We need a six-axis arc-welding arm with a hollow wrist, sold through our dealers to fabricators who weld frames and tanks. Today their torch cables hang outside the forearm and snag on the work. The cable package, up to 45 mm thick, must run inside the forearm and out through the tool flange. Reach is 2,010 mm to the wrist centre. Payload is 12 kg, with its centre up to 80 mm in front of the flange and 60 mm off its axis. The front half metre has to enter a 230 mm wide gap. Some customers coat their seams afterwards, so supply it with a small air spray head that the dealer can swap for a torch.

It bolts to the floor with four M16 anchors on a 335 mm square. The tool flange is the one our dealers' torch mounts fit: 50 mm bore, 62 mm pilot, eight M4 on a 56 mm circle. Our controls partner supplies the cabinet, for 200 V servo motors with 24 V brakes, and wants one supply cable. Bring air and at least 15 user signals to the upper arm. Keep the arm under 300 kg for the usual pedestals. We want a full 360 degrees at the base, 180 deg/s on the three big axes, 350 deg/s on the wrist axes, and points repeated within 0.1 mm at the flange. It works in dust and spatter: IP54, and IP67 at the wrist. ISO 10218-1 applies, and if the control fails at full speed, the arm itself must stop its three big axes.

Plan for 3,000 a year at a factory cost under €12,000 without the cabinet. Dealers hold the spares and do the repairs on site, so keep the number of different expensive spares low, and let them replace cables without rewiring the whole arm.

# The design

**What the load asks of each axis**

1. **Links.** The shoulder axis stands 150 mm ahead of the swivel axis and 505 mm above the floor. The lower arm is 760 mm long. The wrist centre lies 1,082 mm ahead of the elbow axis and 200 mm above it, so 1,100 mm away. Stretched out: 150 + 760 + 1,100 = 2,010 mm.

2. **Static torques.** With estimated link masses, the shoulder holds (12 × 2.04 + 3 × 1.9 + 15 × 1.5 + 35 × 0.85 + 38 × 0.38) × 9.81 = about 950 N m. The elbow holds about 330 N m. The payload's centre is 190 mm from the bend axis, which gives 22 N m, and the wrist's own weight adds about 2. Twist sees 12 × 9.81 × 0.06 = 7 N m.

**Drives that dealers can stock**

3. **One large drive, used twice.** The shoulder sets the size: 12 N m × 121 × 0.8 = 1,160 N m. The swivel holds no weight up, but the same motor, cycloidal reducer and input gear serve both, which helps cost and spares. The elbow has a smaller reducer of 412 N m and a shorter motor with the same flange. At 210 deg/s the large motors turn at 4,235 of 4,500 rpm.

4. **Direct drives, no parallel link.** A link could move the elbow motor down to the turret, but it adds a rod and pivots beside the work. The shoulder's margin allows the motor at the elbow.

**Keeping the middle of the forearm empty**

5. **Wrist motors in the fork.** Motors behind the elbow would need two drive shafts nested round the cable passage. Instead, two equal 150 W motors lie across the fork, 62 mm apart lengthwise and 1 mm above the 54 mm guide tube. A belt runs in each prong. Over its covers the fork is 202 mm wide.

6. **Bend and twist.** Bend has a 1:1 belt and an 80:1 strain wave reducer, rated 27 N m in the arm. Twist has a belt (18:60), bevels (11:22) and spur gears (15:85), 37.8:1 in all. That gives 0.48 × 37.8 = 18 N m, or 14 after losses.

7. **Roll.** A 200 W motor sits beside the passage with a 33:1 gearhead and a 34:80 spur pair: 0.64 × 33 × 80/34 = 50 N m, or 41 after losses. The hollow shaft runs in one crossed roller bearing, 90 × 130 × 16 mm. It sees an estimated 13 kN at the elbow's peak torque and 25 kN at the swivel's, against a static rating of 45 kN. A crash stop can bring over 50 kN, which can dent its races, so the bearing must be checked after one, and replaced if it runs rough or loose.

8. **Only the roll gears ground.** The roll pair and the twist spur gear are hobbed in steel bought tempered, with no heat afterwards to distort them. The twist gear stays so, which serves the cost aim and costs accuracy: its 3.2 arcmin of play moves a torch tip, though not the flange's centre. The roll pair would keep 0.06 mm of play at 60 mm radius, or 3.4 arcmin, and with the gearhead's that is 0.11 mm at the flange. So its teeth are ground as well, and it is set to 0.03 mm, or 1.7 arcmin. A jack screw slides the gearhead to set the mesh.

**Iron below, aluminium above**

9. **Castings.** The base is grey iron; the turret and lower arm are ductile iron. For equal stiffness, an aluminium lower arm of the same outline needs walls about 2.4 times as thick and saves under a tenth of the mass. From the elbow outward the structural castings are A356, since each kilogram halfway along the forearm costs the shoulder about 13 N m.

**A full turn, and a stop at each end**

10. **Swivel stop.** A fixed post with a 45 mm buffer on each side, plus a 28 mm dog, takes at least 118 mm of a circle of 210 mm radius. That is 32 degrees lost. So the turret's dog pushes a sliding block, which travels 26 mm either way before its buffer meets the pocket's end, just past 180 degrees.

11. **Crash buffers.** Steel crush tubes stop the three main axes and are then replaced. They absorb force × stroke: swivel 34 kN × 31 mm = 1,054 J, shoulder 60 × 18 = 1,080 J, elbow 20 × 20 = 400 J.

**Cables that can be changed in sections**

12. **Round the swivel reducer.** A hollow reducer would let cables through the middle, but needs its motor beside the axis, so it couldn't share the shoulder's drive. The base harness rolls as a loop, 24 mm thick and 820 mm long, between PET liners in the drum.

13. **Three harnesses.** Base, arm and wrist harnesses meet in plug pairs in the turret's outlet box and the elbow's side pod, so a dealer changes one section. The wrist wires make two turns round the guide tube, which open and close as the forearm rolls. With the tube bonded in, dealers couldn't change them. So the fork's rubber bush grips it instead: squeezed from 3.5 to 3 mm, it presses with an estimated 0.7 N/mm² where the fork's 7 mm wall backs it. That is 1,190 mm², which at a friction of 0.3 holds 250 N when new. Rubber relaxes, so the aged grip must be tested warm against the pull of a torch package. Once the fork is off, the tube slides out to the rear. Seventeen user cores and an earth reach the elbow, and an air hose reaches the regulator above it.

14. **Spray head.** It sits on a stem bolted to the flange. Its hose leaves the guide tube behind the wrist, through a rubber cap, and passes outside it. The stem's plate closes the flange bore, so plate, cap and hose come off before a torch goes on. The coating's own line isn't in the model yet. The motors aren't explosion-proof: will all coatings be free of flammable solvent?

**Making 3,000 a year**

- Sand casting: base, turret, lower arm, elbow housing and wrist body. Their hollows need cores, and reducer seats are finished after casting.
- Gravity die casting: neck, fork and wrist nose. The volume carries steel dies, and the shapes have draft from a parting plane.
- Pressure die casting: covers, with screw holes cast in and only the joint face and seal bore machined.
- Turning, with hobbing or milling for teeth: shafts, rings and gears. The bevels and the small spur pinion are case hardened. The roll pair's teeth are ground.
- Laser cutting for plates; steel-rule dies for gaskets and flat liners.
- Bought: motors, reducers, bearings, seals, belts, buffers and connectors.

**Assembly and service**

1. Fit liners, stop slide, connector panel and harness loop in the open base. Lower the turret with its reducer and screw it from below.
2. Fit the swivel and shoulder motors, then the lower arm.
3. Build the elbow with its drive, roll bearing and gearhead on the bench, then hang it on the arm.
4. Bolt on the neck, thread the wrist harness, and slide in the guide tube.
5. Build the wrist in the fork. Set the spur mesh from outside, shim the bevels, and tension the belts by sliding the motor plates.
6. Bolt on the fork, join the harnesses, close the covers and grease with the vents open.

Zero pins on the main axes and paired dots on the wrist axes let a dealer reset a replaced motor. The back-up battery sits behind the connector plate.

**Check against the brief**

- Reach 2,010 mm: met.
- 12 kg at the given offset: met on rated torque. Shoulder 950 of 1,160 N m, elbow 330 of 412, bend 24 of 27, roll 24 of 41, twist 7 of 14. The link masses are estimates. These are holding loads: the motors' heating over a weld cycle has to be worked out, above all at bend, whose tenth to spare rests on estimated losses.
- Under 300 kg: met, 261 kg with the tool.
- Speeds: met. 210, 210 and 220 deg/s; wrist 435, 435 and 700.
- 45 mm cable package: met for room, 50 mm clear through tube and flange. How it bends at the ends of the wrist's range is to be tested.
- 230 mm gap: met with a torch, 202 mm; missed with the spray head, whose hose bows out to make it about 250 mm. The hose must run on through the flange, by a hole in the stem's plate. From the guide tube's end to that plate it needs 307 mm with the wrist straight, but some 110 mm less at a bend of 135 degrees, and where that slack goes has to be worked out.
- Floor bolts, tool flange, motor voltage and single supply cable: met. Four 18 mm holes on a 335 mm square; 50 mm bore, 62 mm pilot, eight M4 on 56 mm; 200 V with 24 V brakes; one main plug.
- Air and 15 signals: met, with 17.
- 360 degrees: met, 180 each way before the stop.
- Few expensive spares: met, four motor types serve six axes.
- Cables by section: met for the arm harness, and for the wrist harness with the fork off and the guide tube drawn out. The base harness means unbolting the arm from the floor, as the turret's screws come from below. For that, dealers need a stand with an open middle, so that nobody reaches under a hanging arm, and must sling the turret by its lifting eyes before its screws come out, or it can tip: can they work that way?
- 0.1 mm at the flange: to be tested. With the wrist bent square, the play of the roll pair and its gearhead, 1.7 + 0.4 arcmin on 100 mm, gives 0.06 mm when the load reverses, and more at a torch tip. That leaves 0.04 mm for bend and the main axes, whose share is to be tested.
- Runaway stop: missed on these sums. The swivel's energy is estimated at 1,165 J, so its buffer relies on friction and the arm's spring for the rest. The shoulder's estimated 1,050 J nearly uses up its buffer. If the motors push on at their peak of 3,000 N m, with 950 N m of weight added at the shoulder, 20 of the swivel buffer's 34 kN are left at 210 mm radius, and 32 of the shoulder's 60 at 141 mm. The strokes must therefore grow to about 59 and 33 mm: the base needs a wider stop pocket, and the shoulder's stop must act some 6 degrees earlier, or the arm meets the turret's brim. Both have to be laid out anew: at some 240 mm the pocket outgrows the box under it, which is 212 mm wide, and the channel to a swivel motor screw would cut into the root of the shoulder's rear lug. At the elbow, 1,030 N m of push and 330 of weight on 94 mm leave 5.5 of 20 kN, or 110 J, while the payload alone brings about 150 J, so that buffer needs a stronger tube. All three then need a crash test. With the elbow folded right down, the fork meets the lower arm before the buffer has its full stroke. That is a shortfall, and a failed controller can't limit speed there, so the elbow's stop must act earlier, which costs some fold.
- IP54 and IP67: to be tested. First the drum's open 8 mm drain needs a filter plug, and the ball bearing in the twist prong, which has only its own seals against water, needs a shaft seal.
- ISO 10218-1: to be assessed with the cabinet.
- €12,000: not costed. The shared large drive and the gears left unground serve it, while grinding the roll pair adds cost.
- Other weak spots: roll, bend and twist have no hard stops, so an overrun can tear cables. They need stops, or a limit that still works when the control fails. All moving cable loops need a life test.

The changes to the stops, the seals and the spray hose aren't in the model that follows yet. It can't be released until the buffers and the elbow's stop have passed their crash test and the roll gears hold your 0.1 mm. The wrist axes' stops, the motors' heating, the spray hose, the coating line, the sealing, the cost and the dealers' stand must be settled by then too.

design.py (build123d, millimetres) builds the pieces and their assembly, and ends with product, the parts list, where each made piece names the folder of its shop programs. Part 1 of 5:

FILE: design.py
"""Six-axis hollow-wrist industrial arm: 2010 mm reach, 12 kg payload."""
import math
from bisect import bisect
from collections import namedtuple
from functools import cache
from itertools import accumulate

from build123d import *


# ---------------------------------------------------------------- axes
SHOULDER_X, SHOULDER_Z = -150, 505
ARM_LENGTH, ROLL_Z, WRIST_X, FLANGE_X = 760, 200, -1082, -100
LEAN, DROOP = 33.5, 24
SHOULDER, ROLL, BEND, CENTRE = (SHOULDER_X, SHOULDER_Z), (0, ROLL_Z), (WRIST_X, 0), (0, 0)

FLOOR = Location()
ARM = Pos(SHOULDER_X, 0, SHOULDER_Z) * Rot(0, LEAN, 0)
ELBOW = Pos((ARM * Pos(0, 0, ARM_LENGTH)).position) * Rot(0, -DROOP, 0)
FOREARM = ELBOW * Pos(0, 0, ROLL_Z)
WRIST = Pos((FOREARM * Pos(WRIST_X, 0, 0)).position)

# ---------------------------------------------------------------- shop sizes
DRAFT, DIE_DRAFT, STOCK, GRIND, LEAD = 1.5, 2, 3, 0.4, 0.5
SLIP, PRESS, TIGHT, RUN = 0.04, 0.06, 0.02, 0.1  # on the diameter: pilots, press fits, bearing seats, inside bought units
H7, BOND = 0.02, 0.12  # over size on the diameter: the middle of H7 on large pilot bores, and the gap for retaining compound
RUBBER, GASKET, SPONGE, SPONGE_GAP = 1, 0.8, 3, 2  # gaskets as cut and as squeezed: rubber on machined faces, sponge on cast ones
FORK_SPONGE, FORK_SPONGE_GAP = 1.5, 1  # soft enough for the fork's covers to squeeze it at their tips, beyond the last screws
RAMP, RAMP_ANGLE = 3, 20  # the cone over which an O-ring enters its bore
PLATE = 3
PITCH = {3: 0.5, 4: 0.7, 5: 0.8, 6: 1.0, 8: 1.25, 10: 1.5, 12: 1.75}
TAP_DRILL = {3: 2.5, 4: 3.3, 5: 4.2, 6: 5.0, 8: 6.8, 10: 8.5, 12: 10.2}
CLEAR = {3: 3.4, 4: 4.5, 5: 5.5, 6: 6.6, 8: 9, 10: 11, 12: 13.5}
COUNTERBORE = {3: 6, 4: 7.5, 5: 9.5, 6: 11, 8: 14}
WAYS = {"+X": (1, 0, 0), "-X": (-1, 0, 0), "+Y": (0, 1, 0), "-Y": (0, -1, 0), "+Z": (0, 0, 1), "-Z": (0, 0, -1)}


# ---------------------------------------------------------------- outlines and patterns
# A rim is a list of circles (u, v, r), anticlockwise, joined by their tangents; a negative r is a hollow.
# Across X, (u, v) is (y, z); across Y it is (x, z); across Z it is (x, y).
def spot(side, level, u=0, v=0):
    return Vector({"X": (level, u, v), "Y": (u, level, v), "Z": (u, v, level)}[side[-1]])


def polar(r, angle, at=CENTRE):
    return at[0] + r * math.cos(math.radians(angle)), at[1] + r * math.sin(math.radians(angle))


def ring(d, count, start=0, at=CENTRE):
    return [polar(d / 2, start + k * 360 / count, at) for k in range(count)]


def grid(us, vs):
    return [(u, v) for u in us for v in vs]


def disc(d, at=CENTRE):
    return [(*at, d / 2)]


def oblong(u0, u1, v0, v1, r):
    return [(u0 + r, v0 + r, r), (u1 - r, v0 + r, r), (u1 - r, v1 - r, r), (u0 + r, v1 - r, r)]


def square(size, r, at=CENTRE):
    return oblong(at[0] - size / 2, at[0] + size / 2, at[1] - size / 2, at[1] + size / 2, r)


def inset(rim, by):
    return [(u, v, r - by) for u, v, r in rim]


def arcs(rim):
    """Start, middle and end of the arc that each circle gives to the rim."""
    normals = [math.degrees(math.atan2(b[1] - a[1], b[0] - a[0]) - math.acos((a[2] - b[2]) / math.dist(a[:2], b[:2])))
               for a, b in zip(rim, rim[1:] + rim[:1])]
    out = []
    for (u, v, r), first, last in zip(rim, normals[-1:] + normals, normals):
        sweep = (last - first) % 360 if r > 0 else -((first - last) % 360)
        out.append([polar(r, first + sweep * k / 2, (u, v)) for k in range(3)])
    return out


def outline(rim, side="Z", level=0):
    if len(rim) == 1:
        seam = spot(side, 0, *polar(1, 0))
        return Wire.make_circle(rim[0][2], Plane(spot(side, level, *rim[0][:2]), seam, spot(side, 1)))
    bows = [[spot(side, level, *p) for p in arc] for arc in arcs(rim)]
    return Wire([edge for a, b in zip(bows, bows[1:] + bows[:1])
                 for edge in (Edge.make_three_point_arc(*a), Edge.make_line(a[2], b[0]))])


def seat(side, level, at=CENTRE, turn=0):
    """A place on a face: z points to that side, x lies at the angle turn from u toward v."""
    return Plane(spot(side, level, *at), spot(side, 0, *polar(1, turn)), WAYS[side]).location


def seats(side, level, spots):
    return [seat(side, level, at) for at in spots]


# ---------------------------------------------------------------- cast forms
def slab(rim, axis, start, end, draft=DRAFT, edge=0):
    """The rim drawn from start to end, narrowing by the draft, with its far edge rounded."""
    if draft:
        far = inset(rim, abs(end - start) * math.tan(math.radians(draft)))
        solid = Solid.make_loft([outline(rim, axis, start), outline(far, axis, end)], ruled=True)
    else:
        solid = Solid.extrude(Face(outline(rim, axis, start)), spot(axis, end - start))
    if edge:
        top = max(solid.faces(), key=lambda f: f.center().dot(spot(axis, end - start)))
        solid = solid.fillet(edge, top.edges())
    return solid


def parted(rim, axis, low, parting, high, draft=DRAFT, edge=0):
    """A slab drafted both ways from a parting plane."""
    return slab(rim, axis, parting, low, draft, edge).fuse(slab(rim, axis, parting, high, draft, edge))


def section(x, y0, y1, z0, z1, n, mid):
    """A full oval across X, drafted both ways from the height mid. n: 2 is an ellipse, 6 nearly square."""
    y, half, edges = (y0 + y1) / 2, (y1 - y0) / 2, []
    turns = [k * math.pi / 400 for k in range(401)]
    rise = [math.sin(t) ** (2 / n) if 0 < k < 400 else 0 for k, t in enumerate(turns)]
    for high in (z1 - mid, z0 - mid):
        lean = math.tan(math.radians(DIE_DRAFT)) * abs(high)
        fine = [Vector(x, y + (half - lean * r) * math.copysign(abs(math.cos(t)) ** (2 / n), math.cos(t)), mid + high * r)
                for t, r in zip(turns, rise)]
        run = [0, *accumulate((b - a).length for a, b in zip(fine, fine[1:]))]
        steps = [(bisect(run, s := run[-1] * k / 12) - 1, s) for k in range(1, 12)]
        points = [fine[i] + (fine[i + 1] - fine[i]) * ((s - run[i]) / (run[i + 1] - run[i])) for i, s in steps]
        ways = [Vector(0, -lean, way * high).normalized() * (run[-1] / 12) for way in (1, -1)]
        edges.append(Edge.make_spline([fine[0], *points, fine[-1]], ways, parameters=list(range(13)), scale=False))
    return Wire(edges)


def even(rows, count=24):
    """Rows at even steps, on curves that pass through the given ones without overshoot."""
    steps = [math.hypot(b[0] - a[0], max(abs(v - u) for u, v in zip(a[1:5], b[1:5]))) for a, b in zip(rows, rows[1:])]
    rates = [[(v - u) / h for u, v in zip(a, b)] for a, b, h in zip(rows, rows[1:], steps)]
    slopes = [rates[0], *([2 * p * q / (p + q) if p * q > 0 else 0 for p, q in zip(a, b)] for a, b in zip(rates, rates[1:])), rates[-1]]
    out = []
    for i in range(count):
        s, k = i * sum(steps) / (count - 1), 0
        while k < len(steps) - 1 and s > steps[k]:
            s, k = s - steps[k], k + 1
        t, h = s / steps[k], steps[k]
        out.append([(1 + 2 * t) * (1 - t) ** 2 * a + t * (1 - t) ** 2 * h * p + t * t * (3 - 2 * t) * b + t * t * (t - 1) * h * q
                    for a, b, p, q in zip(rows[k], rows[k + 1], slopes[k], slopes[k + 1])])
    return out


def limb(rows, mid, at):
    """A smooth solid through rows (along, across from, across to, depth from, depth to, fullness)."""
    return Solid.make_loft([at * section(*row, mid) for row in even(rows)])


def blend(part, solid, radius):
    """Adds the solid to the part, with a fillet where the two meet."""
    add(solid)
    fillet(part.edges(Select.NEW), radius)


def eased(skin, core, radius):
    """The core, with the bead that rounds the edge where it leaves the skin."""
    with BuildPart() as cored:
        add(skin)
        add(core, mode=Mode.SUBTRACT)
        sharp = cored.part
        fillet(cored.edges(Select.NEW), radius)
    return core.fuse(sharp.cut(cored.part))


# ---------------------------------------------------------------- machined features
# Each is cut from one side, starting on the face at level.
Cut = namedtuple("Cut", "kind name side level shape d depth extra", defaults=(0, 0, 0))


def faced(name, side, level, rim, stock=STOCK + 1, hollow=0):
    return Cut("face", name, side, level, rim, 0, stock, hollow)


def pocket(name, side, level, rim, depth):
    return Cut("pocket", name, side, level, rim, 0, depth)


def bored(name, side, level, at, d, depth, cored=0):
    return Cut("seat", name, side, level, [at], d, depth, cored)


def ramped(pilot):
    return pilot._replace(kind="ramp", name="O-ring lead-in", depth=RAMP, extra=RAMP_ANGLE)


def relieved(name, side, level, at, d, depth, cored=0):
    return Cut("relief", name, side, level, [at], d, depth, cored)


def drilled(name, side, level, spots, d, depth):
    return Cut("drill", name, side, level, spots, d, depth)


def coned(name, side, level, spots, d, depth):
    """A drilled hole whose 118 degree point is a seat."""
    return Cut("cone", name, side, level, spots, d, depth)


def sunk(name, side, level, spots, d, depth):
    return Cut("sink", name, side, level, spots, d, depth)


def tapped(name, side, level, spots, d, depth, drill=0):
    return Cut("tap", name, side, level, spots, d, depth, drill or depth + 3 * PITCH[d])


def reamed(name, side, level, spots, d, depth, run_out=2):
    return Cut("ream", name, side, level, spots, d, depth, depth + run_out)


def spigot(name, side, level, at, d, depth, field):
    return Cut("spigot", name, side, level, [at], d, depth, field)


def grooved(name, side, level, at, d, depth, width):
    return Cut("groove", name, side, level, [at], d, depth, width)


def key_rim(key):
    width, start, end = key
    return [(0, start + width / 2, width / 2), (0, end - width / 2, width / 2)]


def keyseat(radius, key):
    return Cut("keyseat", "keyseat", "+X", radius, key_rim(key), key[0], 0.6 * key[0])


def zero_dot(side, level, at):
    """One of two dots that stand in line at an axis's zero: they give the motor's turn, and its encoder the rest."""
    return drilled("zero dot", side, level, [at], 2, 1.5)


def cut_profile(cut):
    """Radius and height along the wall of a round feature."""
    r, point = cut.d / 2, math.tan(math.radians(20))
    if cut.kind == "seat":
        return [(0, 0), (r + LEAD, 0), (r, -LEAD), (r, -cut.depth), (0, -cut.depth)]
    if cut.kind == "ramp":
        return [(0, 0), (r + cut.depth * math.tan(math.radians(cut.extra)), 0), (r, -cut.depth), (0, -cut.depth)]
    if cut.kind == "spigot":
        return [(r, 0), (cut.extra / 2, 0), (cut.extra / 2, -cut.depth), (r, -cut.depth)]
    if cut.kind == "groove":
        return [(r + way * cut.extra / 2, z) for way, z in ((-1, 0), (1, 0), (1, -cut.depth), (-1, -cut.depth))]
    wall = [(0, 1), (r, 1), (r, -cut.depth)]
    if cut.kind in ("tap", "ream"):
        core = TAP_DRILL[cut.d] / 2 if cut.kind == "tap" else r - 0.1
        return [*wall, (core, -cut.depth), (core, -cut.extra), (0, -cut.extra - core * point)]
    return [*wall, (0, -cut.depth - r * {"drill": point, "cone": math.tan(math.radians(31))}.get(cut.kind, 0))]


def machine(cuts):
    """Cuts the features from the part that is being built."""
    for cut in cuts:
        out = sum(WAYS[cut.side])
        if cut.kind in ("face", "pocket", "keyseat"):
            end = cut.level + out * cut.depth * (1 if cut.kind == "face" else -1)
            add(slab(cut.shape, cut.side, cut.level, end, 0), mode=Mode.SUBTRACT, clean=False)
        else:
            tool = Solid.revolve(Face(Wire.make_polygon([(r, 0, z) for r, z in cut_profile(cut)])), 360, Axis.Z)
            with Locations(*seats(cut.side, cut.level, cut.shape)):
                add(tool, mode=Mode.SUBTRACT, clean=False)


# ---------------------------------------------------------------- turned and toothed forms
# outside and inside: (diameter, z at which it ends), from start upward. toe: the first step outside is a cone that starts at this diameter.
# cone: the step whose upper end enters a lip seal, with the length of its lead-in and what that takes off the diameter.
Round = namedtuple("Round", "start outside inside lead toe cone", defaults=((), LEAD, 0, None))
BACKLASH, FINE, GROUND = 0.08, 0.02, 0.01  # off each tooth: ahead of a reducer, and for each mm of module in the pairs of twist and in the ground pair of roll, whose mesh is set
Teeth = namedtuple("Teeth", "module count start end backlash", defaults=(BACKLASH,))


def flank(shape, inside=False):
    """Radius and height along the outside or the bore of a turned piece, with its edges chamfered."""
    steps, way, points, z = shape.inside if inside else shape.outside, -1 if inside else 1, [], shape.start
    sizes = [way * d for d, _ in steps]
    for k, (d, end) in enumerate(steps):
        r, lead = d / 2, shape.lead
        low, high = ((d >= 10 or not inside) and way * d - max(others, default=-1000) > 3 * lead for others in (sizes[:k], sizes[k + 1:]))
        points += [(r - way * lead, z), (r, z + lead)] if low else [(r, z)]
        if not inside and shape.cone and k == shape.cone[0]:
            points += [(r, end - shape.cone[1]), (r - shape.cone[2] / 2, end)]
        else:
            points += [(r, end - lead), (r - way * lead, end)] if high else [(r, end)]
        z = end
    if shape.toe and not inside:
        points[:3] = [(shape.toe / 2, shape.start)]
    return points or [(0, shape.start), (0, shape.outside[-1][1])]


def half_section(shape):
    with BuildSketch(Plane.XZ) as sketch:
        Polygon(*flank(shape), *flank(shape, True)[::-1], align=None)
    return sketch.sketch


def involute(module, count, backlash, shift=0, steps=9):
    """Radius and half angle of a tooth from root to tip, 20 degree pressure angle."""
    pitch, angle = module * count / 2, math.radians(20)
    base, root = pitch * math.cos(angle), pitch + (shift - 1.25) * module
    half = (module * (math.pi / 2 + 2 * shift * math.tan(angle)) - backlash) / (2 * pitch) + math.tan(angle) - angle
    rolls = [(r, math.acos(min(base / r, 1))) for r in (root + k * 2.25 * module / steps for k in range(steps + 1))]
    return [(r, math.degrees(half - math.tan(a) + a)) for r, a in rolls]


def gear_face(teeth):
    tooth, flanks = involute(teeth.module, teeth.count, teeth.backlash), []
    for k in range(teeth.count):
        for way in (-1, 1):
            flanks.append([Vector(*polar(r, k * 360 / teeth.count + way * a), teeth.start) for r, a in tooth[::-way]])
    return Face(Wire([edge for a, b in zip(flanks, flanks[1:] + flanks[:1]) for edge in (Edge.make_spline(a), Edge.make_line(a[-1], b[0]))]))


def hob(teeth):
    """Cuts the tooth gaps from the part that is being built."""
    gaps = Face(outline(disc(teeth.module * (teeth.count + 3)), "Z", teeth.start), [gear_face(teeth).outer_wire()])
    extrude(gaps, teeth.end - teeth.start, dir=(0, 0, 1), mode=Mode.SUBTRACT)


# ================================================================ sizes of the bought drives
# Cycloidal reducers, measured from the case's mounting face toward the output
Reducer = namedtuple("Reducer", "spigot depth flange thick face carrier module case_circle case_screw output_circle output_screw")
LARGE = Reducer(186, 25, 221, 22, 55, 164, 1.25, 204, 10, 120, 12)  # RV-125N size
SMALL = Reducer(136, 22, 159, 18, 44, 120, 1, 147, 6, 84, 10)  # RV-42N size
CASE_SCREWS, OUTPUT_SCREWS, OUTPUT_PILOT = 12, 9, 4
CORD, FACE_GROOVE, GREASE_WEB = 3, 2.3, 10  # behind each carrier, an O-ring and a cast web close the grease room
SUN_TEETH, PLANET_TEETH, RING_PINS = 18, 54, 40
MAIN_RATIO = 1 + RING_PINS * PLANET_TEETH / SUN_TEETH

# Servo motors: flange, pilot, hole circle, screw, shaft, and the lengths of shaft, stator, brake and encoder
Motor = namedtuple("Motor", "flange pilot circle screw shaft reach stator brake encoder")
MAIN_MOTOR = Motor(130, 110, 145, 8, 19, 28, 105, 35, 40)
ELBOW_MOTOR = MAIN_MOTOR._replace(stator=58)
ROLL_MOTOR = Motor(60, 50, 70, 5, 14, 20, 58, 28, 19)
WRIST_MOTOR = Motor(40, 30, 46, 4, 8, 19, 56, 26, 18)
DOWEL, DOWEL_DEPTH = 6, 9
# Beside a pilot or a round dowel, a diamond pin only clocks the joint
Diamond = namedtuple("Diamond", "head land waist")
DIAMONDS = {3: Diamond(5, 0.5, 2), 4: Diamond(5, 0.7, 2.7), 6: Diamond(7, 1, 4)}
MOTOR_WALL, HOLDER_D, HOLDER_Z, SHAFT_SEAL = 26, 116, 10, (32, 47, 7)  # from the motor face


def case_holes(reducer, at=CENTRE):
    return ring(reducer.case_circle, CASE_SCREWS, 15, at)


def output_holes(reducer, at=CENTRE):
    return ring(reducer.output_circle, OUTPUT_SCREWS, 0, at)


def output_dowel(reducer, at=CENTRE):
    return [polar(reducer.output_circle / 2, 180, at)]


def face_seal_d(reducer):
    return reducer.carrier - 16


def face_groove(reducer, side, level, at=CENTRE):
    """For the O-ring on the output face, outside the screws and the open bores of the carrier."""
    return grooved("O-ring groove", side, level, at, face_seal_d(reducer), FACE_GROOVE, CORD + 1)


def motor_holes(motor, at=CENTRE, turn=0):
    return ring(motor.circle, 4, 45 + turn, at)


def motor_bores(joint, side, face, at=CENTRE):
    out = sum(WAYS[side])
    return [bored(f"{joint} seal holder seat", side, face + out * MOTOR_WALL, at, HOLDER_D, MOTOR_WALL - HOLDER_Z, MAIN_MOTOR.pilot - 6),
            relieved(f"{joint} motor pilot", side, face + out * HOLDER_Z, at, MAIN_MOTOR.pilot, HOLDER_Z + 4, MAIN_MOTOR.pilot - 6)]


def clip_screw(at, bore, turn):
    """Where the screw of a P-clip stands, whose loop lies over at."""
    return polar(bore / 2 + 9, turn, at)


# Overtravel stops: just past each end of a main axis's range, a crash buffer is met end on. It bears the drive's peak torque, folds in a runaway, and is then renewed
Buffer = namedtuple("Buffer", "d length stud kilonewtons stroke")
SWIVEL_BUFFER, SHOULDER_BUFFER, ELBOW_BUFFER, STUD_LENGTH = Buffer(25, 45, 8, 34, 31), Buffer(25, 45, 10, 60, 18), Buffer(20, 32, 6, 20, 20), 8
Stops = namedtuple("Stops", "centre r angles face buffer")  # the angles are those of the buffers' noses
LUG_LENGTH, BUFFER_GAP = 30, 3


def radial_block(centre, angle, inner, outer, start, end, corner=4):
    """An oblong from one radius to another, which reaches from start to end across the ray at that angle."""
    return [(*polar(v, angle + 90, polar(u, angle, centre)), r) for u, v, r in oblong(inner, outer, *sorted((start, end)), corner)]


def buffer_places(stops):
    """Each buffer stands square on the drafted face of its lug."""
    level, lean = stops.face + BUFFER_GAP + stops.buffer.d / 2, math.tan(math.radians(DRAFT))
    return [Plane(spot("Y", level, *polar(stops.buffer.length, angle + turn, polar(stops.r, angle, stops.centre))), z_dir=spot("Y", lean, *polar(1, angle - turn))).location
            for angle, turn in zip(stops.angles, (-90, 90))]


def stop_lugs(stops, root=8):
    half = stops.buffer.d / 2
    near = stops.buffer.length - (root + BUFFER_GAP + half) * math.tan(math.radians(DRAFT))
    return [slab(radial_block(stops.centre, angle, stops.r - half - 2, stops.r + half + 2, way * near, way * (near + LUG_LENGTH), 3),
                 "Y", stops.face - root, stops.face + BUFFER_GAP + 2 * half + 1, edge=1) for angle, way in zip(stops.angles, (-1, 1))]


def stud_hole(buffer):
    return tapped("buffer stud", "+Z", 0, [CENTRE], buffer.stud, STUD_LENGTH + 3)


def tap_lugs(stops):
    with Locations(*buffer_places(stops)):
        machine([stud_hole(stops.buffer)])


TRUNK_CLIP, POWER_CLIP, SLEEVE_CLIP, ELBOW_CLIP, HOSE_CLIP = 20, 24, 16, 15, 10  # bores

# ================================================================ base
FOOT, FOOT_THICK, ANCHORS, ANCHOR_HOLE = 375, 22, 335, 18  # four M16 anchors
DRUM_D, DRUM_BORE, DRUM_TOP, BASE_FLOOR = 380, 346, 177, 16
BOX_HALF, BOX_TOP, BOX_END, TOWER_X, TOWER_TOP = 106, 142, 322, 265, 202
BOX_MOUTH = oblong(-82, 82, 24, 180, 12)
SWIVEL_MOTOR_Z, SWIVEL_CASE_Z = 236, 168
PEDESTAL_D, PEDESTAL_HOLLOW, PEDESTAL_UNDER = 184, 152, 90
PEDESTAL_TOP = SWIVEL_CASE_Z - LARGE.face
# The harness rolls as one loop along the drum's wall, over the drum's full height
LOOP_R, LOOP_ANGLE, BASE_CLIP_Z, DECK_CLIP_Z, CLIP_BOSS = 151, -10, 18, 193, 16
LOOP_SCREW = clip_screw(polar(LOOP_R, LOOP_ANGLE), POWER_CLIP, LOOP_ANGLE + 180)
SHELF_R, SHELF_TOP, SHELF_THICK, SHELF_ARC = 119, 173, 10, 100  # it carries the loop's upper leg over the part of the drum that its bow never reaches
FLOOR_DOWELS, FLOOR_DOWEL, ANCHOR_FACE = grid((-ANCHORS / 2, ANCHORS / 2), (-136, 136)), 12, 32
DRAIN = (0, BASE_FLOOR + 3)
# The reducer's old grease leaves through a pipe under the shelf, whose plug lies outside the drum
SWIVEL_OUTLET, OUTLET_PIPE, OUTLET_PIPE_Y = (28, 104), (12, 6.8), (77, 190)
TOWER_HOLES = grid((290,), (-90, 90))
# Swivel stop: the turret's dog pushes a slide to either end of its pocket, which the slide's buffer meets just past the end of the range
STOP_X, STOP_FLOOR, STOP_TOP, STOP_TRAVEL, DOG_WIDE = 245, 134, 162, 26, 28
SLIDE_X, SLIDE_THICK, SLIDE_HIGH, SLIDE_PLAY = (-46, 15), 20, 27, 0.2  # the slide is measured from the buffers' axis and the pocket's floor
RUNNER_X, RUNNER_Z, RUNNER_LENGTH = (-42, -22), (-8, 9), 60
STOP_END = STOP_TRAVEL + SLIDE_THICK / 2 + SWIVEL_BUFFER.length
STOP_POCKET = oblong(STOP_X + SLIDE_X[0] - 1, STOP_X + SLIDE_X[1] + 2, -STOP_END, STOP_END, 8.5)
GUIDE_END = STOP_TRAVEL + SWIVEL_BUFFER.stroke + RUNNER_LENGTH / 2 + 8
STOP_PAD, STOP_COVER, STOP_COVER_SCREWS = oblong(226, 275, -100, 100, 6), oblong(227, 263, -98, 98, 5), grid((STOP_X,), (-90, 90))
ZERO_PIN, SWIVEL_ZERO = 6, (0, 171)  # at each main axis's zero, a pin passes through one link into the other
ANCHOR_SPOTS = grid((-ANCHORS / 2, ANCHORS / 2), (-ANCHORS / 2, ANCHORS / 2))
EARTH, EARTH_X = (-60, 160), TOWER_X + 22  # the casting's own earth screw
PANEL_SCREWS = grid((-91, 91), (16, 102, 188))
BASE_PILOTS = [bored("reducer pilot", "+Z", PEDESTAL_TOP + OUTPUT_PILOT, CENTRE, LARGE.carrier + H7, OUTPUT_PILOT, 90)]
BASE_CUTS = [
    faced("drum rim", "+Z", DRUM_TOP, disc(DRUM_D + 4), hollow=20),
    faced("pedestal", "+Z", PEDESTAL_TOP + OUTPUT_PILOT, disc(PEDESTAL_D + 6), hollow=50),
    *BASE_PILOTS,
    face_groove(LARGE, "+Z", PEDESTAL_TOP),
    reamed("dowel", "+Z", PEDESTAL_TOP, output_dowel(LARGE), DOWEL, DOWEL_DEPTH),
    drilled("reducer screws", "+Z", PEDESTAL_TOP, output_holes(LARGE), CLEAR[12], 27),
    faced("stop pocket walls", "+Z", STOP_FLOOR + STOCK, STOP_POCKET, STOP_TOP - STOP_FLOOR - 2, hollow=8),
    faced("stop pocket floor", "+Z", STOP_FLOOR, STOP_POCKET),
    pocket("stop guide", "+Z", BOX_TOP + 1, oblong(STOP_X + RUNNER_X[0], STOP_X + RUNNER_X[1], -GUIDE_END, GUIDE_END, 8.5), BOX_TOP + 1.5 - STOP_FLOOR - RUNNER_Z[0]),
    *(relieved("anchor face", "+Z", FOOT_THICK + 1, at, ANCHOR_FACE, 2) for at in ANCHOR_SPOTS),
    relieved("screw face", "-Z", PEDESTAL_UNDER - STOCK - 1, CENTRE, 142, STOCK + 1, 90),
]
BASE_FOOT = faced("foot", "-Z", 0, oblong(-195, 330, -195, 195, 20))
BASE_JIG = [
    drilled("anchor holes", "-Z", 0, ANCHOR_SPOTS, ANCHOR_HOLE, FOOT_THICK + 2),
    reamed("floor dowels", "-Z", 0, FLOOR_DOWELS, FLOOR_DOWEL, FOOT_THICK + 2),
    tapped("panel screws", "+X", BOX_END, PANEL_SCREWS, 5, 12),
    tapped("earth screw", "+X", EARTH_X, [EARTH], 5, 11),
    tapped("clip screw", "+Z", BASE_CLIP_Z, [LOOP_SCREW], 5, 11),
    tapped("accessory holes", "+Z", TOWER_TOP, TOWER_HOLES, 6, 10),
    tapped("stop cover screws", "+Z", STOP_TOP, STOP_COVER_SCREWS, 5, 11),
    coned("grease pipe", "+Y", OUTLET_PIPE_Y[1], [SWIVEL_OUTLET], OUTLET_PIPE[0] + RUN, OUTLET_PIPE_Y[1] - OUTLET_PIPE_Y[0]),
    drilled("grease outlet", "+Y", OUTLET_PIPE_Y[0], [SWIVEL_OUTLET], OUTLET_PIPE[1], 47),
    drilled("drain", "+Y", DRUM_D / 2 + 1, [DRAIN], 8, 24),
    reamed("zero pin", "-X", 3 - DRUM_D / 2, [SWIVEL_ZERO], ZERO_PIN, 8, 0.2),
]


@cache
def base_skin():
    with BuildPart() as skin:
        add(slab(oblong(100, BOX_END + 30, -BOX_HALF, BOX_HALF, 12), "Z", -STOCK, TOWER_TOP, 1.2, 5))
        add(slab(oblong(0, TOWER_X, -150, 150, 20), "Z", TOWER_TOP + 1, BOX_TOP, edge=6), mode=Mode.SUBTRACT)
        blend(skin, slab(disc(DRUM_D), "Z", -STOCK, DRUM_TOP + STOCK, 1.2), 10)
        blend(skin, slab(square(FOOT, 20), "Z", -STOCK, FOOT_THICK, edge=3), 6)
        add(slab(STOP_PAD, "Z", BOX_TOP - 5, STOP_TOP, 2, 1))
        add(slab(inset(STOP_POCKET, STOCK), "Z", STOP_TOP + 1, STOP_FLOOR + STOCK, 2, 2), mode=Mode.SUBTRACT)
        split(bisect_by=Plane.YZ.offset(BOX_END + GRIND), keep=Keep.BOTTOM)
    return skin.part


def sector(inner, outer, z, thick, start, sweep):
    with BuildPart() as arc:
        with BuildSketch(Plane.XZ.rotated((0, 0, start))), Locations((inner, z)):
            Rectangle(outer - inner, thick, align=Align.MIN)
        revolve(axis=Axis.Z, revolution_arc=sweep)
    return arc.part


def loop_shelf():
    shelf = sector(SHELF_R, DRUM_D / 2, SHELF_TOP - SHELF_THICK, SHELF_THICK, 0, SHELF_ARC)
    return shelf.fillet(4, shelf.edges())


@cache
def base_room():
    """The ring in which the harness rolls, and the connector box."""
    with BuildPart() as room:
        add(slab(disc(DRUM_BORE), "Z", DRUM_TOP + 10, BASE_FLOOR, 0, 6))
        add(slab(oblong(-82, 82, 24, STOP_FLOOR - 10, 12), "X", 120, TOWER_X + 20, 0))
        add(slab(BOX_MOUTH, "X", BOX_END + 20, TOWER_X + 12, 0))
        add(slab(disc(PEDESTAL_D + 4), "Z", 0, PEDESTAL_TOP + OUTPUT_PILOT + STOCK, 1), mode=Mode.SUBTRACT)
        fillet(room.edges().sort_by_distance((0, 0, BASE_FLOOR)).filter_by(lambda e: e.length > 500)[0], 18)
        add(slab(disc(CLIP_BOSS, LOOP_SCREW), "Z", BASE_FLOOR - 1, BASE_CLIP_Z), mode=Mode.SUBTRACT)
        add(loop_shelf(), mode=Mode.SUBTRACT)
        add(slab(oblong(STOP_X + RUNNER_X[0] - 12, STOP_X + RUNNER_X[1] + 12, -95, 95, 8), "Z", BOX_TOP, STOP_FLOOR + RUNNER_Z[0] - 9, edge=5), mode=Mode.SUBTRACT)
        add(slab(disc(18, EARTH), "X", TOWER_X + 5, EARTH_X, 3), mode=Mode.SUBTRACT)
        add(slab(disc(90), "Z", PEDESTAL_UNDER + 1 + GREASE_WEB, DRUM_TOP, 0))
    return room.part


def pedestal_hollow():
    return slab(disc(PEDESTAL_HOLLOW + 6), "Z", -10, PEDESTAL_UNDER - STOCK, edge=4).fuse(slab(disc(90), "Z", 60, PEDESTAL_UNDER + 1, 0))


def make_base():
    with BuildPart() as base:
        add(base_skin())
        add([base_room(), pedestal_hollow()], mode=Mode.SUBTRACT)
        machine([BASE_FOOT, *BASE_CUTS, *BASE_JIG, faced("panel face", "+X", BOX_END, square(500, 5))])
    return base.part


# ================================================================ turret
BRIM_R, BRIM_Z, BRIM_TOP, COLLAR_R, COLLAR_TOP, DECK_TOP, TURRET_WALL = 223, 179, 196, 189, 231, 292, 11
DECK = [(0, 0, 184), (-98, -121, 30), (142, -106, 45), (20, 0, 192), (142, 106, 45), (-98, 121, 30)]
WELL_D, HUB_D = 176, 228
LOOP_ROOF, ROOF_THICK, ROOF = COLLAR_TOP - TURRET_WALL, 6, [oblong(-220, 220, -220, -55, 5), oblong(-220, -100, -220, 220, 5)]  # over the harness loop
SHOULDER_MOTOR_Y, SHOULDER_CASE_Y, BUTTRESS_Y, CHEEK_R, SCOOP_R = 0, 68, 100, 127, 103
CHEEK_FOOT = [(SHOULDER_CASE_Y + STOCK, -160), (15, -174), (-40, -170), (-95, -146), (-148, -100)]  # y, and x of the front wall
SIDE_PAD_Y, SIDE_PAD_HOLES = -164, grid((-96, -16), (250, 278))
OUTLET_BOX, OUTLET_TOP = oblong(-100, 95, 100, 240, 25), 300
OUTLET_MOUTH, OUTLET_LID = oblong(-78, 72, 156, 220, 14), oblong(-96, 91, 138, 236, 21)
OUTLET_SCREWS = grid((-68, 63), (147, 228))
HATCH, HATCH_TOP, HOOD = oblong(118, 166, -52, 52, 12), 295, oblong(100, 184, -76, 76, 14)
HOOD_SCREWS = grid((112, 172), (-64, 64))
DOG, DOG_FOOT, DOG_ROOT, DOG_ROOT_Z = oblong(-221, -198, -DOG_WIDE / 2, DOG_WIDE / 2, 3), BOX_TOP + 4, oblong(-222, -190, -20, 20, 8), STOP_TOP + 2
SWIVEL_MOTOR_TURN = -30  # leaves one motor screw under the cheek, below a channel for the driver
SWIVEL_MOTOR_SCREWS = motor_holes(MAIN_MOTOR, turn=SWIVEL_MOTOR_TURN)
CHEEK_EYE, CHEEK_EYE_Z, DECK_EYES, DECK_EYE_Z = (-122, 24), 638, grid((160,), (-120, 120)), DECK_TOP + 2  # M12, for three lifting eyes
SHOULDER_ZERO, ELBOW_ZERO = (-19, 150), (9, -122)  # from their axes
SHOULDER_STOPS = Stops(SHOULDER, 141, (-23.5, -110.5), SHOULDER_CASE_Y + STOCK, SHOULDER_BUFFER)
TURRET_EARTH, TURRET_EARTH_Z = (-55, 207), 198  # in the outlet box
SWIVEL_GREASE, SHOULDER_GREASE = [polar(76, SWIVEL_MOTOR_TURN - 90)], [polar(82, 90, SHOULDER)]  # inlets; the outlets lie behind the carriers
TURRET_PILOTS = [bored("swivel pilot", "-Z", SWIVEL_CASE_Z, CENTRE, LARGE.spigot + H7, LARGE.depth + 3, LARGE.spigot - 6),
                 bored("shoulder pilot", "+Y", SHOULDER_CASE_Y, SHOULDER, LARGE.spigot + H7, LARGE.depth + 3, LARGE.spigot - 6)]
TURRET_CUTS = [
    faced("swivel flange", "-Z", SWIVEL_CASE_Z, disc(HUB_D + 8), hollow=30),
    TURRET_PILOTS[0], ramped(TURRET_PILOTS[0]),
    *motor_bores("swivel", "-Z", SWIVEL_MOTOR_Z),
    pocket("gate", "-Z", BRIM_Z, oblong(-35, 35, 239.4, 264, 11), 22),
    faced("shoulder flange", "+Y", SHOULDER_CASE_Y, disc(232, SHOULDER), hollow=28),
    TURRET_PILOTS[1], ramped(TURRET_PILOTS[1]),
    *motor_bores("shoulder", "+Y", SHOULDER_MOTOR_Y, SHOULDER),
    tapped("swivel case screws", "-Z", SWIVEL_CASE_Z, case_holes(LARGE), 10, 21),
    tapped("shoulder case screws", "+Y", SHOULDER_CASE_Y, case_holes(LARGE, SHOULDER), 10, 21),
    tapped("swivel grease inlet", "-Z", SWIVEL_MOTOR_Z - MOTOR_WALL, SWIVEL_GREASE, 8, 32),
    tapped("shoulder grease inlet", "+Y", SHOULDER_MOTOR_Y + MOTOR_WALL, SHOULDER_GREASE, 8, 32),
    reamed("shoulder zero pin", "+Y", 63, [(SHOULDER_X + SHOULDER_ZERO[0], SHOULDER_Z + SHOULDER_ZERO[1])], ZERO_PIN, 41),
]
TURRET_BACK_FACES = [
    faced("swivel motor face", "+Z", SWIVEL_MOTOR_Z, disc(170)),
    faced("shoulder motor face", "-Y", SHOULDER_MOTOR_Y, disc(170, SHOULDER)),
]
TURRET_JIG = [
    tapped("shoulder motor screws", "-Y", SHOULDER_MOTOR_Y, motor_holes(MAIN_MOTOR, SHOULDER), 8, 18),
    tapped("outlet lid screws", "+Z", OUTLET_TOP, OUTLET_SCREWS, 5, 12),
    tapped("hood screws", "+Z", HATCH_TOP, HOOD_SCREWS, 5, 17),
    tapped("accessory holes", "-Y", SIDE_PAD_Y, SIDE_PAD_HOLES, 8, 12),
    tapped("deck clip screw", "+Z", DECK_CLIP_Z, [LOOP_SCREW], 5, 16),
    tapped("earth screw", "+Z", TURRET_EARTH_Z, [TURRET_EARTH], 5, 11),
    tapped("swivel motor screws", "+Z", SWIVEL_MOTOR_Z, SWIVEL_MOTOR_SCREWS, 8, 18),
    tapped("cheek lifting eye", "+Z", CHEEK_EYE_Z, [CHEEK_EYE], 12, 22),
    tapped("deck lifting eyes", "+Z", DECK_EYE_Z, DECK_EYES, 12, 22),
    reamed("swivel zero pin", "-X", 1 - BRIM_R, [SWIVEL_ZERO], ZERO_PIN, 33),
]


@cache
def turret_cheek():
    """The upright that leans forward and wraps the shoulder motor like a scoop."""
    low = DECK_TOP - 8
    with BuildPart() as cheek:
        loft([Face(outline([(*SHOULDER, CHEEK_R), (x + 3, low, 3), (80, low, 3)], "Y", y)) for y, x in CHEEK_FOOT])
        add(slab([(90, 270, 5), (90, 660, 5), (8, 640, 10), (-108, 325, 40), (-141, 270, 5)], "X", -300, 120, 0), mode=Mode.INTERSECT)
        scoop = [Face(outline([(*SHOULDER, SCOOP_R), (x + 26, low - 14, 3), (-40, low - 14, 3)], "Y", y - 6)) for y, x in CHEEK_FOOT]
        add(Solid.make_loft([f.outer_wire() for f in scoop]) & slab(square(900, 5, SHOULDER), "Y", -STOCK, -200, 0), mode=Mode.SUBTRACT)
        add(slab([(-85, -200, 10), (150, -200, 10), (150, -20, 10), (-110, -50, 40)], "Z", 260, 700, 0), mode=Mode.SUBTRACT)
        add(slab([(-140, 312, 14), (-118, 312, 14), (-118, 372, 14), (-180, 372, 14)], "Y", -20, 46, 2, 6), mode=Mode.SUBTRACT)
        blend(cheek, slab(oblong(-186, -152, 22, 64, 6), "Z", 615, 668, 3, 3), 6)  # zero pin lug
        add(slab(disc(38, CHEEK_EYE), "Z", 612, CHEEK_EYE_Z, 3, 2))
        add(slab([(-105, low + 6, 8), (84, low + 6, 8), (18, 432, 12), (*SHOULDER, -163), (-105, 338, 8)], "Y", 50, BUTTRESS_Y, edge=5))  # buttress
    return cheek.part


@cache
def turret_skin():
    with BuildPart() as skin:
        with BuildSketch(Plane.XZ) as brim:
            Polygon((0, BRIM_Z), (BRIM_R, BRIM_Z), (BRIM_R - 0.5, BRIM_TOP), (COLLAR_R, BRIM_TOP + 3), (COLLAR_R - 1, COLLAR_TOP), (0, COLLAR_TOP), align=None)
            fillet(brim.vertices().filter_by(lambda v: 100 < v.X < 200), 13)
            fillet(brim.vertices().filter_by(lambda v: v.X > 220 and v.Y > BRIM_Z + 1), 6)
        revolve(axis=Axis.Z)
        blend(skin, slab(DECK, "Z", BRIM_Z + 5, DECK_TOP, 1.2, 5), 10)
        blend(skin, slab(OUTLET_BOX, "Z", BRIM_Z, OUTLET_TOP, 1.2), 6)
        blend(skin, slab(inset(HOOD, -2), "Z", DECK_TOP - 5, HATCH_TOP, 5), 2)
        add(slab(oblong(-114, 12, 222, DECK_TOP - 2, 6), "Y", -128, SIDE_PAD_Y, edge=2))
        add(turret_cheek())
        add(stop_lugs(SHOULDER_STOPS))
        add([slab(DOG_ROOT, "Z", BRIM_Z, DOG_ROOT_Z, 1.2), slab(DOG, "Z", DOG_ROOT_Z, DOG_FOOT, 1.2)])
        add([slab(disc(30, at), "Z", DECK_TOP - 2, DECK_EYE_Z, 10) for at in DECK_EYES])
        add(slab(disc(18, SWIVEL_MOTOR_SCREWS[1]), "Z", DECK_TOP, CHEEK_EYE_Z, 0), mode=Mode.SUBTRACT)
        with BuildSketch(Plane.XZ) as well:  # the swivel motor's well and the niche above it
            Polygon((0, SWIVEL_MOTOR_Z + STOCK), (WELL_D / 2, SWIVEL_MOTOR_Z + STOCK), (WELL_D / 2 + 2, 325), (68, 385), (64, 440), (44, 490), (0, 500), align=None)
            fillet(well.vertices().filter_by(lambda v: v.X > 1 and v.Y > 300), 40)
        revolve(axis=Axis.Z, mode=Mode.SUBTRACT)
        add(slab(oblong(-30, 30, 242, 278, 10), "X", -200, -177, 5), mode=Mode.SUBTRACT)  # front recess
        add(slab(oblong(-240, -166, 106, 200, 12), "Z", BRIM_TOP + 14, BRIM_Z - 1), mode=Mode.SUBTRACT)  # room for the lower arm while its buffer folds
    return skin.part


@cache
def turret_hub():
    with BuildPart() as hub:
        add(slab(disc(HUB_D + 4), "Z", SWIVEL_MOTOR_Z - 8, SWIVEL_CASE_Z - STOCK))
        add(slab(disc(WELL_D + 2 * TURRET_WALL + 2), "Z", SWIVEL_MOTOR_Z - 10, DECK_TOP - 4, 0))
        add(slab([(*LOOP_SCREW, CLIP_BOSS / 2), (*polar(102, LOOP_ANGLE), 11)], "Z", DECK_CLIP_Z, DECK_CLIP_Z - 14))
        add(slab(disc(WELL_D + 8), "Z", SWIVEL_MOTOR_Z, DECK_TOP, 0), mode=Mode.SUBTRACT)
    return hub.part


def gear_chamber(reducer, side, case, motor, at=CENTRE):
    """The cored room between a main motor and its reducer."""
    out = sum(WAYS[side])
    wide = slab(disc(reducer.spigot - 6, at), side, case + out * 8, motor + out * MOTOR_WALL, 0)
    return wide.fuse(slab(disc(MAIN_MOTOR.pilot - 6, at), side, case, motor - out * 8, 0))


@cache
def turret_room():
    """The hollow under the deck, through which the harness runs."""
    roof = DECK_TOP - TURRET_WALL
    with BuildPart() as room:
        add(slab(disc(DRUM_BORE), "Z", BRIM_Z - 20, LOOP_ROOF, 0, 6))
        add(slab(disc(DRUM_BORE + 6), "Z", BRIM_Z - 20, BRIM_Z + 10, 0))  # round the lip of the drum's liner
        add(slab(inset(DECK, TURRET_WALL + 1), "Z", BRIM_TOP, roof, 1.2, 5))
        add(slab(inset(OUTLET_BOX, TURRET_WALL + 1), "Z", BRIM_TOP - 4, roof - 1, 1.2, 5))
        add(slab(OUTLET_MOUTH, "Z", roof - 10, OUTLET_TOP + 5, 0))
        add(slab(HATCH, "Z", roof - 10, HATCH_TOP + 5, 0))
        add([slab(rim, "Z", LOOP_ROOF, LOOP_ROOF + ROOF_THICK, 0) for rim in ROOF], mode=Mode.SUBTRACT)
        add([turret_hub(), *(slab(disc(30, at), "Z", DECK_TOP, DECK_TOP - 32, 3) for at in DECK_EYES)], mode=Mode.SUBTRACT)
        add([slab(disc(WELL_D + 16), "Z", SWIVEL_MOTOR_Z - 5, DECK_TOP, 0), slab(disc(18, TURRET_EARTH), "Z", BRIM_Z + 5, TURRET_EARTH_Z, 3)], mode=Mode.SUBTRACT)
        add(gear_chamber(LARGE, "-Z", SWIVEL_CASE_Z, SWIVEL_MOTOR_Z))
    return room.part


def make_turret():
    with BuildPart() as turret:
        add(turret_skin())
        add(turret_hub())
        add(turret_room(), mode=Mode.SUBTRACT)
        add(gear_chamber(LARGE, "+Y", SHOULDER_CASE_Y, SHOULDER_MOTOR_Y, SHOULDER), mode=Mode.SUBTRACT)
        machine(TURRET_CUTS + TURRET_BACK_FACES + TURRET_JIG)
        tap_lugs(SHOULDER_STOPS)
    return turret.part


# ================================================================ lower arm
ARM_PARTING, HEAD = 135, (0, ARM_LENGTH)
ARM_PLANE = Plane((0, 0, 0), (0, 0, 1), (0, 1, 0))
ARM_ROWS = [(0, -112, 112, 108, 154, 5), (60, -103, 103, 108, 156, 5), (130, -86, 86, 108, 163, 5), (210, -72, 72, 110, 172, 5),
            (300, -66, 66, 112, 175, 5), (450, -67, 67, 112, 175, 5), (560, -69, 69, 108, 171, 5), (668, -72, 72, 98, 156, 5),
            (760, -76, 76, 94, 145, 5)]
ARM_EDGE_WALL, ARM_WALLS = 10, (7, 10, 15, 12, 8, 7)  # the broad walls at the hollow rows are thickest where the windows pierce them
ARM_FOOT_D, ARM_FOOT_Y, ARM_FOOT_BACK, ARM_FOOT_SCREWS = 248, 74, 162, 146
ELBOW_MOTOR_Y, ELBOW_CASE_Y = -32, 50
ARM_HEAD_D, ARM_HEAD_Y, ARM_HEAD_BACK, ARM_HEAD_SCREWS = 164, 78, 152, 116
SHOULDER_FACE, ELBOW_FACE = SHOULDER_CASE_Y + LARGE.face, ELBOW_CASE_Y + SMALL.face
ARM_WINDOWS, ARM_INNER_Y = [(72, (0, 302)), (60, (0, 456))], 112
ARM_PAD_Y, ARM_CLIPS_Z, SLEEVE_X, HOSE_X = 178, (240, 525), 16, -14
ARM_CLIP_SCREWS = [clip_screw((x, z), bore, turn) for x, bore, turn in ((SLEEVE_X, SLEEVE_CLIP, 0), (HOSE_X, HOSE_CLIP, 180)) for z in ARM_CLIPS_Z]
FOOT_LUG, HEAD_LUG, HEAD_LUG_R = 88, -43, 94
GUARD_SCREWS = grid((-48, 48), (262, 500))
ARM_EARTH, EDGE_LUGS_Z, EDGE_LUG_X, EDGE_LUG_Y = (38, 360), (300, 390), 71, 114
ARM_OUTLETS = [(ARM_FOOT_SCREWS - 1, CENTRE), (ARM_HEAD_SCREWS - 1, HEAD)]  # for old grease, in the webs behind the carriers
ARM_PILOTS = [bored("shoulder pilot", "-Y", SHOULDER_FACE - OUTPUT_PILOT, CENTRE, LARGE.carrier + H7, OUTPUT_PILOT, 80),
              bored("elbow pilot", "-Y", ELBOW_FACE - OUTPUT_PILOT, HEAD, SMALL.carrier + H7, OUTPUT_PILOT, 44)]
ARM_CUTS = [
    faced("foot floor", "-Y", SHOULDER_FACE - OUTPUT_PILOT, disc(196), hollow=60),
    faced("head floor", "-Y", ELBOW_FACE - OUTPUT_PILOT, disc(140, HEAD), hollow=50),
    *ARM_PILOTS,
    face_groove(LARGE, "-Y", SHOULDER_FACE),
    face_groove(SMALL, "-Y", ELBOW_FACE, HEAD),
    reamed("shoulder zero pin", "-Y", 103, [SHOULDER_ZERO], ZERO_PIN, 7),
    reamed("elbow zero pin", "-Y", 90, [(ELBOW_ZERO[0], ARM_LENGTH + ELBOW_ZERO[1])], ZERO_PIN, 7),
    reamed("shoulder dowel", "-Y", SHOULDER_FACE, output_dowel(LARGE), DOWEL, DOWEL_DEPTH),
    reamed("elbow dowel", "-Y", ELBOW_FACE, output_dowel(SMALL, HEAD), DOWEL, DOWEL_DEPTH),
    pocket("gate", "+Y", ARM_FOOT_BACK + 4, oblong(-35, 35, -ARM_FOOT_D / 2 - 22, 1 - ARM_FOOT_D / 2, 11), 45),
    faced("shoulder screw face", "+Y", ARM_FOOT_SCREWS, disc(144), hollow=34),
    faced("elbow screw face", "+Y", ARM_HEAD_SCREWS, disc(106, HEAD), hollow=34),
    *(faced("harness pads", "+Y", ARM_PAD_Y, oblong(-62, 62, z - 26, z + 26, 10), 3) for z in (251, 512)),
    faced("earth boss", "+Y", ARM_PAD_Y, disc(26, ARM_EARTH), 3),
    tapped("clip, guard and earth screws", "+Y", ARM_PAD_Y, [*ARM_CLIP_SCREWS, *GUARD_SCREWS, ARM_EARTH], 5, 25),
]
ARM_JIG = [
    drilled("shoulder screws", "-Y", SHOULDER_FACE, output_holes(LARGE), CLEAR[12], 28),
    drilled("elbow screws", "-Y", ELBOW_FACE, output_holes(SMALL, HEAD), CLEAR[10], 27),
    *(tapped("grease outlet", "+Y", y, [at], 8, GREASE_WEB + 3) for y, at in ARM_OUTLETS),
    tapped("edge lugs", "-Y", EDGE_LUG_Y, grid((9 - EDGE_LUG_X, EDGE_LUG_X - 9), EDGE_LUGS_Z), 6, 10),
]
ARM_THROUGH = [
    tapped("accessory holes", "-Y", ARM_INNER_Y, grid((-28, 28), (390,)), 6, 11, 66),
    drilled("fixture holes", "+Y", ARM_FOOT_BACK + 4, ring(214, 4, 45), CLEAR[6], 52),
]

@cache
def lower_arm_skin():
    with BuildPart() as skin:
        add(limb(ARM_ROWS, ARM_PARTING, ARM_PLANE))
        blend(skin, parted(disc(ARM_FOOT_D), "Y", ARM_FOOT_Y, ARM_PARTING, ARM_FOOT_BACK + 4, edge=5), 10)
        blend(skin, parted(disc(ARM_HEAD_D, HEAD), "Y", ARM_HEAD_Y, ARM_PARTING, ARM_HEAD_BACK + 6, edge=5), 10)
        add(slab(oblong(-42, 42, 90, 200, 28), "Y", ARM_PARTING - 5, 103, 5, 3))  # zero pin pads
        add(slab(oblong(-10, 62, 570, 720, 24), "Y", ARM_PARTING - 5, 90, 5, 3))
        add(slab(radial_block(CENTRE, FOOT_LUG, 112, SHOULDER_STOPS.r + 16, -15, 15), "Y", ARM_PARTING - 5, ARM_FOOT_Y + 1, edge=2))  # stop lugs
        add(slab(radial_block(HEAD, HEAD_LUG, HEAD_LUG_R - 11, HEAD_LUG_R + 14, -12.5, 12.5), "Y", ARM_HEAD_Y + 12, ELBOW_CASE_Y + 6, edge=2))
        add(parted([(*polar(r, HEAD_LUG, HEAD), half) for r, half in ((76, 17), (HEAD_LUG_R + 8, 16))], "Y", ARM_HEAD_Y + 7, ARM_PARTING, ARM_PARTING + 6))
        for z in EDGE_LUGS_Z:
            add(parted(oblong(-EDGE_LUG_X, EDGE_LUG_X, z - 9, z + 9, 5), "Y", EDGE_LUG_Y, ARM_PARTING, ARM_PARTING + 18, 3, 2))
        for at in [*GUARD_SCREWS, ARM_EARTH]:
            add(slab(disc(20, at), "Y", 150, ARM_PAD_Y + 2, 3))
        for z in ARM_CLIPS_Z:
            add(slab(oblong(-37, 42, z - 9, z + 9, 8), "Y", 160, ARM_PAD_Y + 2, 3))
    return skin.part


def arm_windows():
    """Each has a bevelled mouth on the arm's inner face."""
    return [slab(disc(d + 5, at), "Y", ARM_INNER_Y, 80).fuse(slab(disc(d + 5, at), "Y", ARM_INNER_Y, ARM_INNER_Y + 4, 45), parted(disc(d, at), "Y", 90, ARM_PARTING, 205))
            for d, at in ARM_WINDOWS]


@cache
def lower_arm_room():
    rows = [(z, x0 + ARM_EDGE_WALL, x1 - ARM_EDGE_WALL, y0 + wall, y1 - wall, n) for (z, x0, x1, y0, y1, n), wall in zip(ARM_ROWS[2:-1], ARM_WALLS)]
    with BuildPart() as room:
        add(limb(rows, ARM_PARTING, ARM_PLANE))
        add(arm_windows())
    return room.part


@cache
def lower_arm_cups():
    """At each end: the cup over the reducer and the recess for the screw heads, with the web between them."""
    cups = []
    for at, cup, face, hole, recess, screws in ((CENTRE, 230, SHOULDER_FACE, 80, 152, ARM_FOOT_SCREWS), (HEAD, 146, ELBOW_FACE, 44, 116, ARM_HEAD_SCREWS)):
        cups.append(slab(disc(cup, at), "Y", 70, face - OUTPUT_PILOT - STOCK, 1).fuse(slab(disc(hole, at), "Y", 75, screws - 1 - GREASE_WEB, 0)))
        cups.append(slab(disc(recess, at), "Y", 170, screws + STOCK, 3).fuse(slab(disc(hole, at), "Y", 165, screws - 1, 0)))
    return cups


def make_lower_arm():
    with BuildPart() as arm:
        add(lower_arm_skin())
        add([lower_arm_room(), *lower_arm_cups()], mode=Mode.SUBTRACT)
        machine(ARM_THROUGH + ARM_CUTS + ARM_JIG)
    return arm.part


# ================================================================ elbow housing
BARREL_D, BARREL_FRONT, BARREL_REAR, ROLL_SHOULDER = 149, -287.5, -125, -274
ELBOW_WEB = [(0, 0, 106), (88, 70, 12), (-82, 132, -50), (-146, 150, 12), (-272, 160, 12), (-268, 122, 16)]
WEB_Y, SHELF_Z = -35, 82
WEB_ROOM = [(-115, 14, 18), (-163, 150, 12), (-205, 150, 12), (-205, 92, 12)]
POD, POD_Y = [(-222, 174, 56), (-144, 140, 22), (-144, 249, 22), (-222, 215, 56)], 160
POD_SCREWS = [(-258, 149), (-258, 240), (-137, 256), (-134, 190), (-205, 130)]
POD_CLIP, POD_CLIP_TURN = (-163, 159), -134  # the sleeve points at the elbow axis
POD_CLIP_SCREW = clip_screw(POD_CLIP, ELBOW_CLIP, POD_CLIP_TURN)
ROLL_MODULE, ROLL_GEAR_TEETH, ROLL_PINION_TEETH, ROLL_DRIVE_ANGLE = 1.5, 80, 34, -12
ROLL_DRIVE = polar(ROLL_MODULE * (ROLL_GEAR_TEETH + ROLL_PINION_TEETH) / 2, ROLL_DRIVE_ANGLE, ROLL)
ROLL_BEARING, ROLL_INNER_SEAL, ROLL_OUTER_SEAL = (90, 130, 16), (100, 110, 5), (115, 127, 7)  # RB 9016: the elbow's peak torque loads it with 13 of its 45 kN
BULKHEAD_FRONT, BULKHEAD_REAR, GEARHEAD_PILOT, GEARHEAD_LENGTH = -241, -229, 56, 43
# The gearhead's pilot is bored long, and a jack screw in the pod pushes the pinion into mesh before the four screws are tightened
MESH_TRAVEL, JACK_SCREW, POD_FLOOR = 0.2, ((BULKHEAD_FRONT + BULKHEAD_REAR) / 2, ROLL_DRIVE[1]), 120
RETAINER_CIRCLE, RETAINER_SCREWS, TIE_BRIDGE = 138, 12, (-190, 98, 244)
REAR_RIM, REAR_FLANGE = [(*ROLL, BARREL_D / 2), (104, 152, 24), (104, 213, 24)], (1.5, 16)  # the cover's outline; how far its flange stands out all round, and how thick it is
REAR_SCREWS = [*(polar(BARREL_D / 2 - 7, angle, ROLL) for angle in (90, 150, 210, 270)), (102, 230), (102, 135)]
TOP_BARS_X, TOP_BARS_Z = (-236, -168), 282
BRACKET_SCREWS = grid(TOP_BARS_X, (-16, 24))
USER_SOCKET, AIR_BOSS, ELBOW_LEAD_HOLE, LEAD_HOLE_D = (-160, 68), (-216, 94), (-112, 12), 25
USER_FACE, USER_PLATE_D, USER_CIRCLE, USER_WINDOW = WEB_Y - 2, 76, 62, 44
USER_SCREWS = ring(USER_CIRCLE, 4, 45, USER_SOCKET)
ELBOW_STOPS = Stops(CENTRE, HEAD_LUG_R, (-138, 126), ELBOW_CASE_Y + STOCK, ELBOW_BUFFER)
ELBOW_GREASE, ROLL_GREASE, ROLL_VENT = [(-30, 12)], [(-258, ROLL_Z)], [(-264, -6)]
ROLL_VENT_Z = ROLL_Z + BARREL_D / 2
FEEDER_HOLES = grid((60, 84), (-18, 30))
ELBOW_PILOT = bored("reducer pilot", "+Y", ELBOW_CASE_Y, CENTRE, SMALL.spigot + H7, SMALL.depth + 3, SMALL.spigot - 6)
ROLL_SEAT = bored("roll bearing seat", "-X", BARREL_FRONT, ROLL, ROLL_BEARING[1] + H7, ROLL_SHOULDER - BARREL_FRONT, 118)
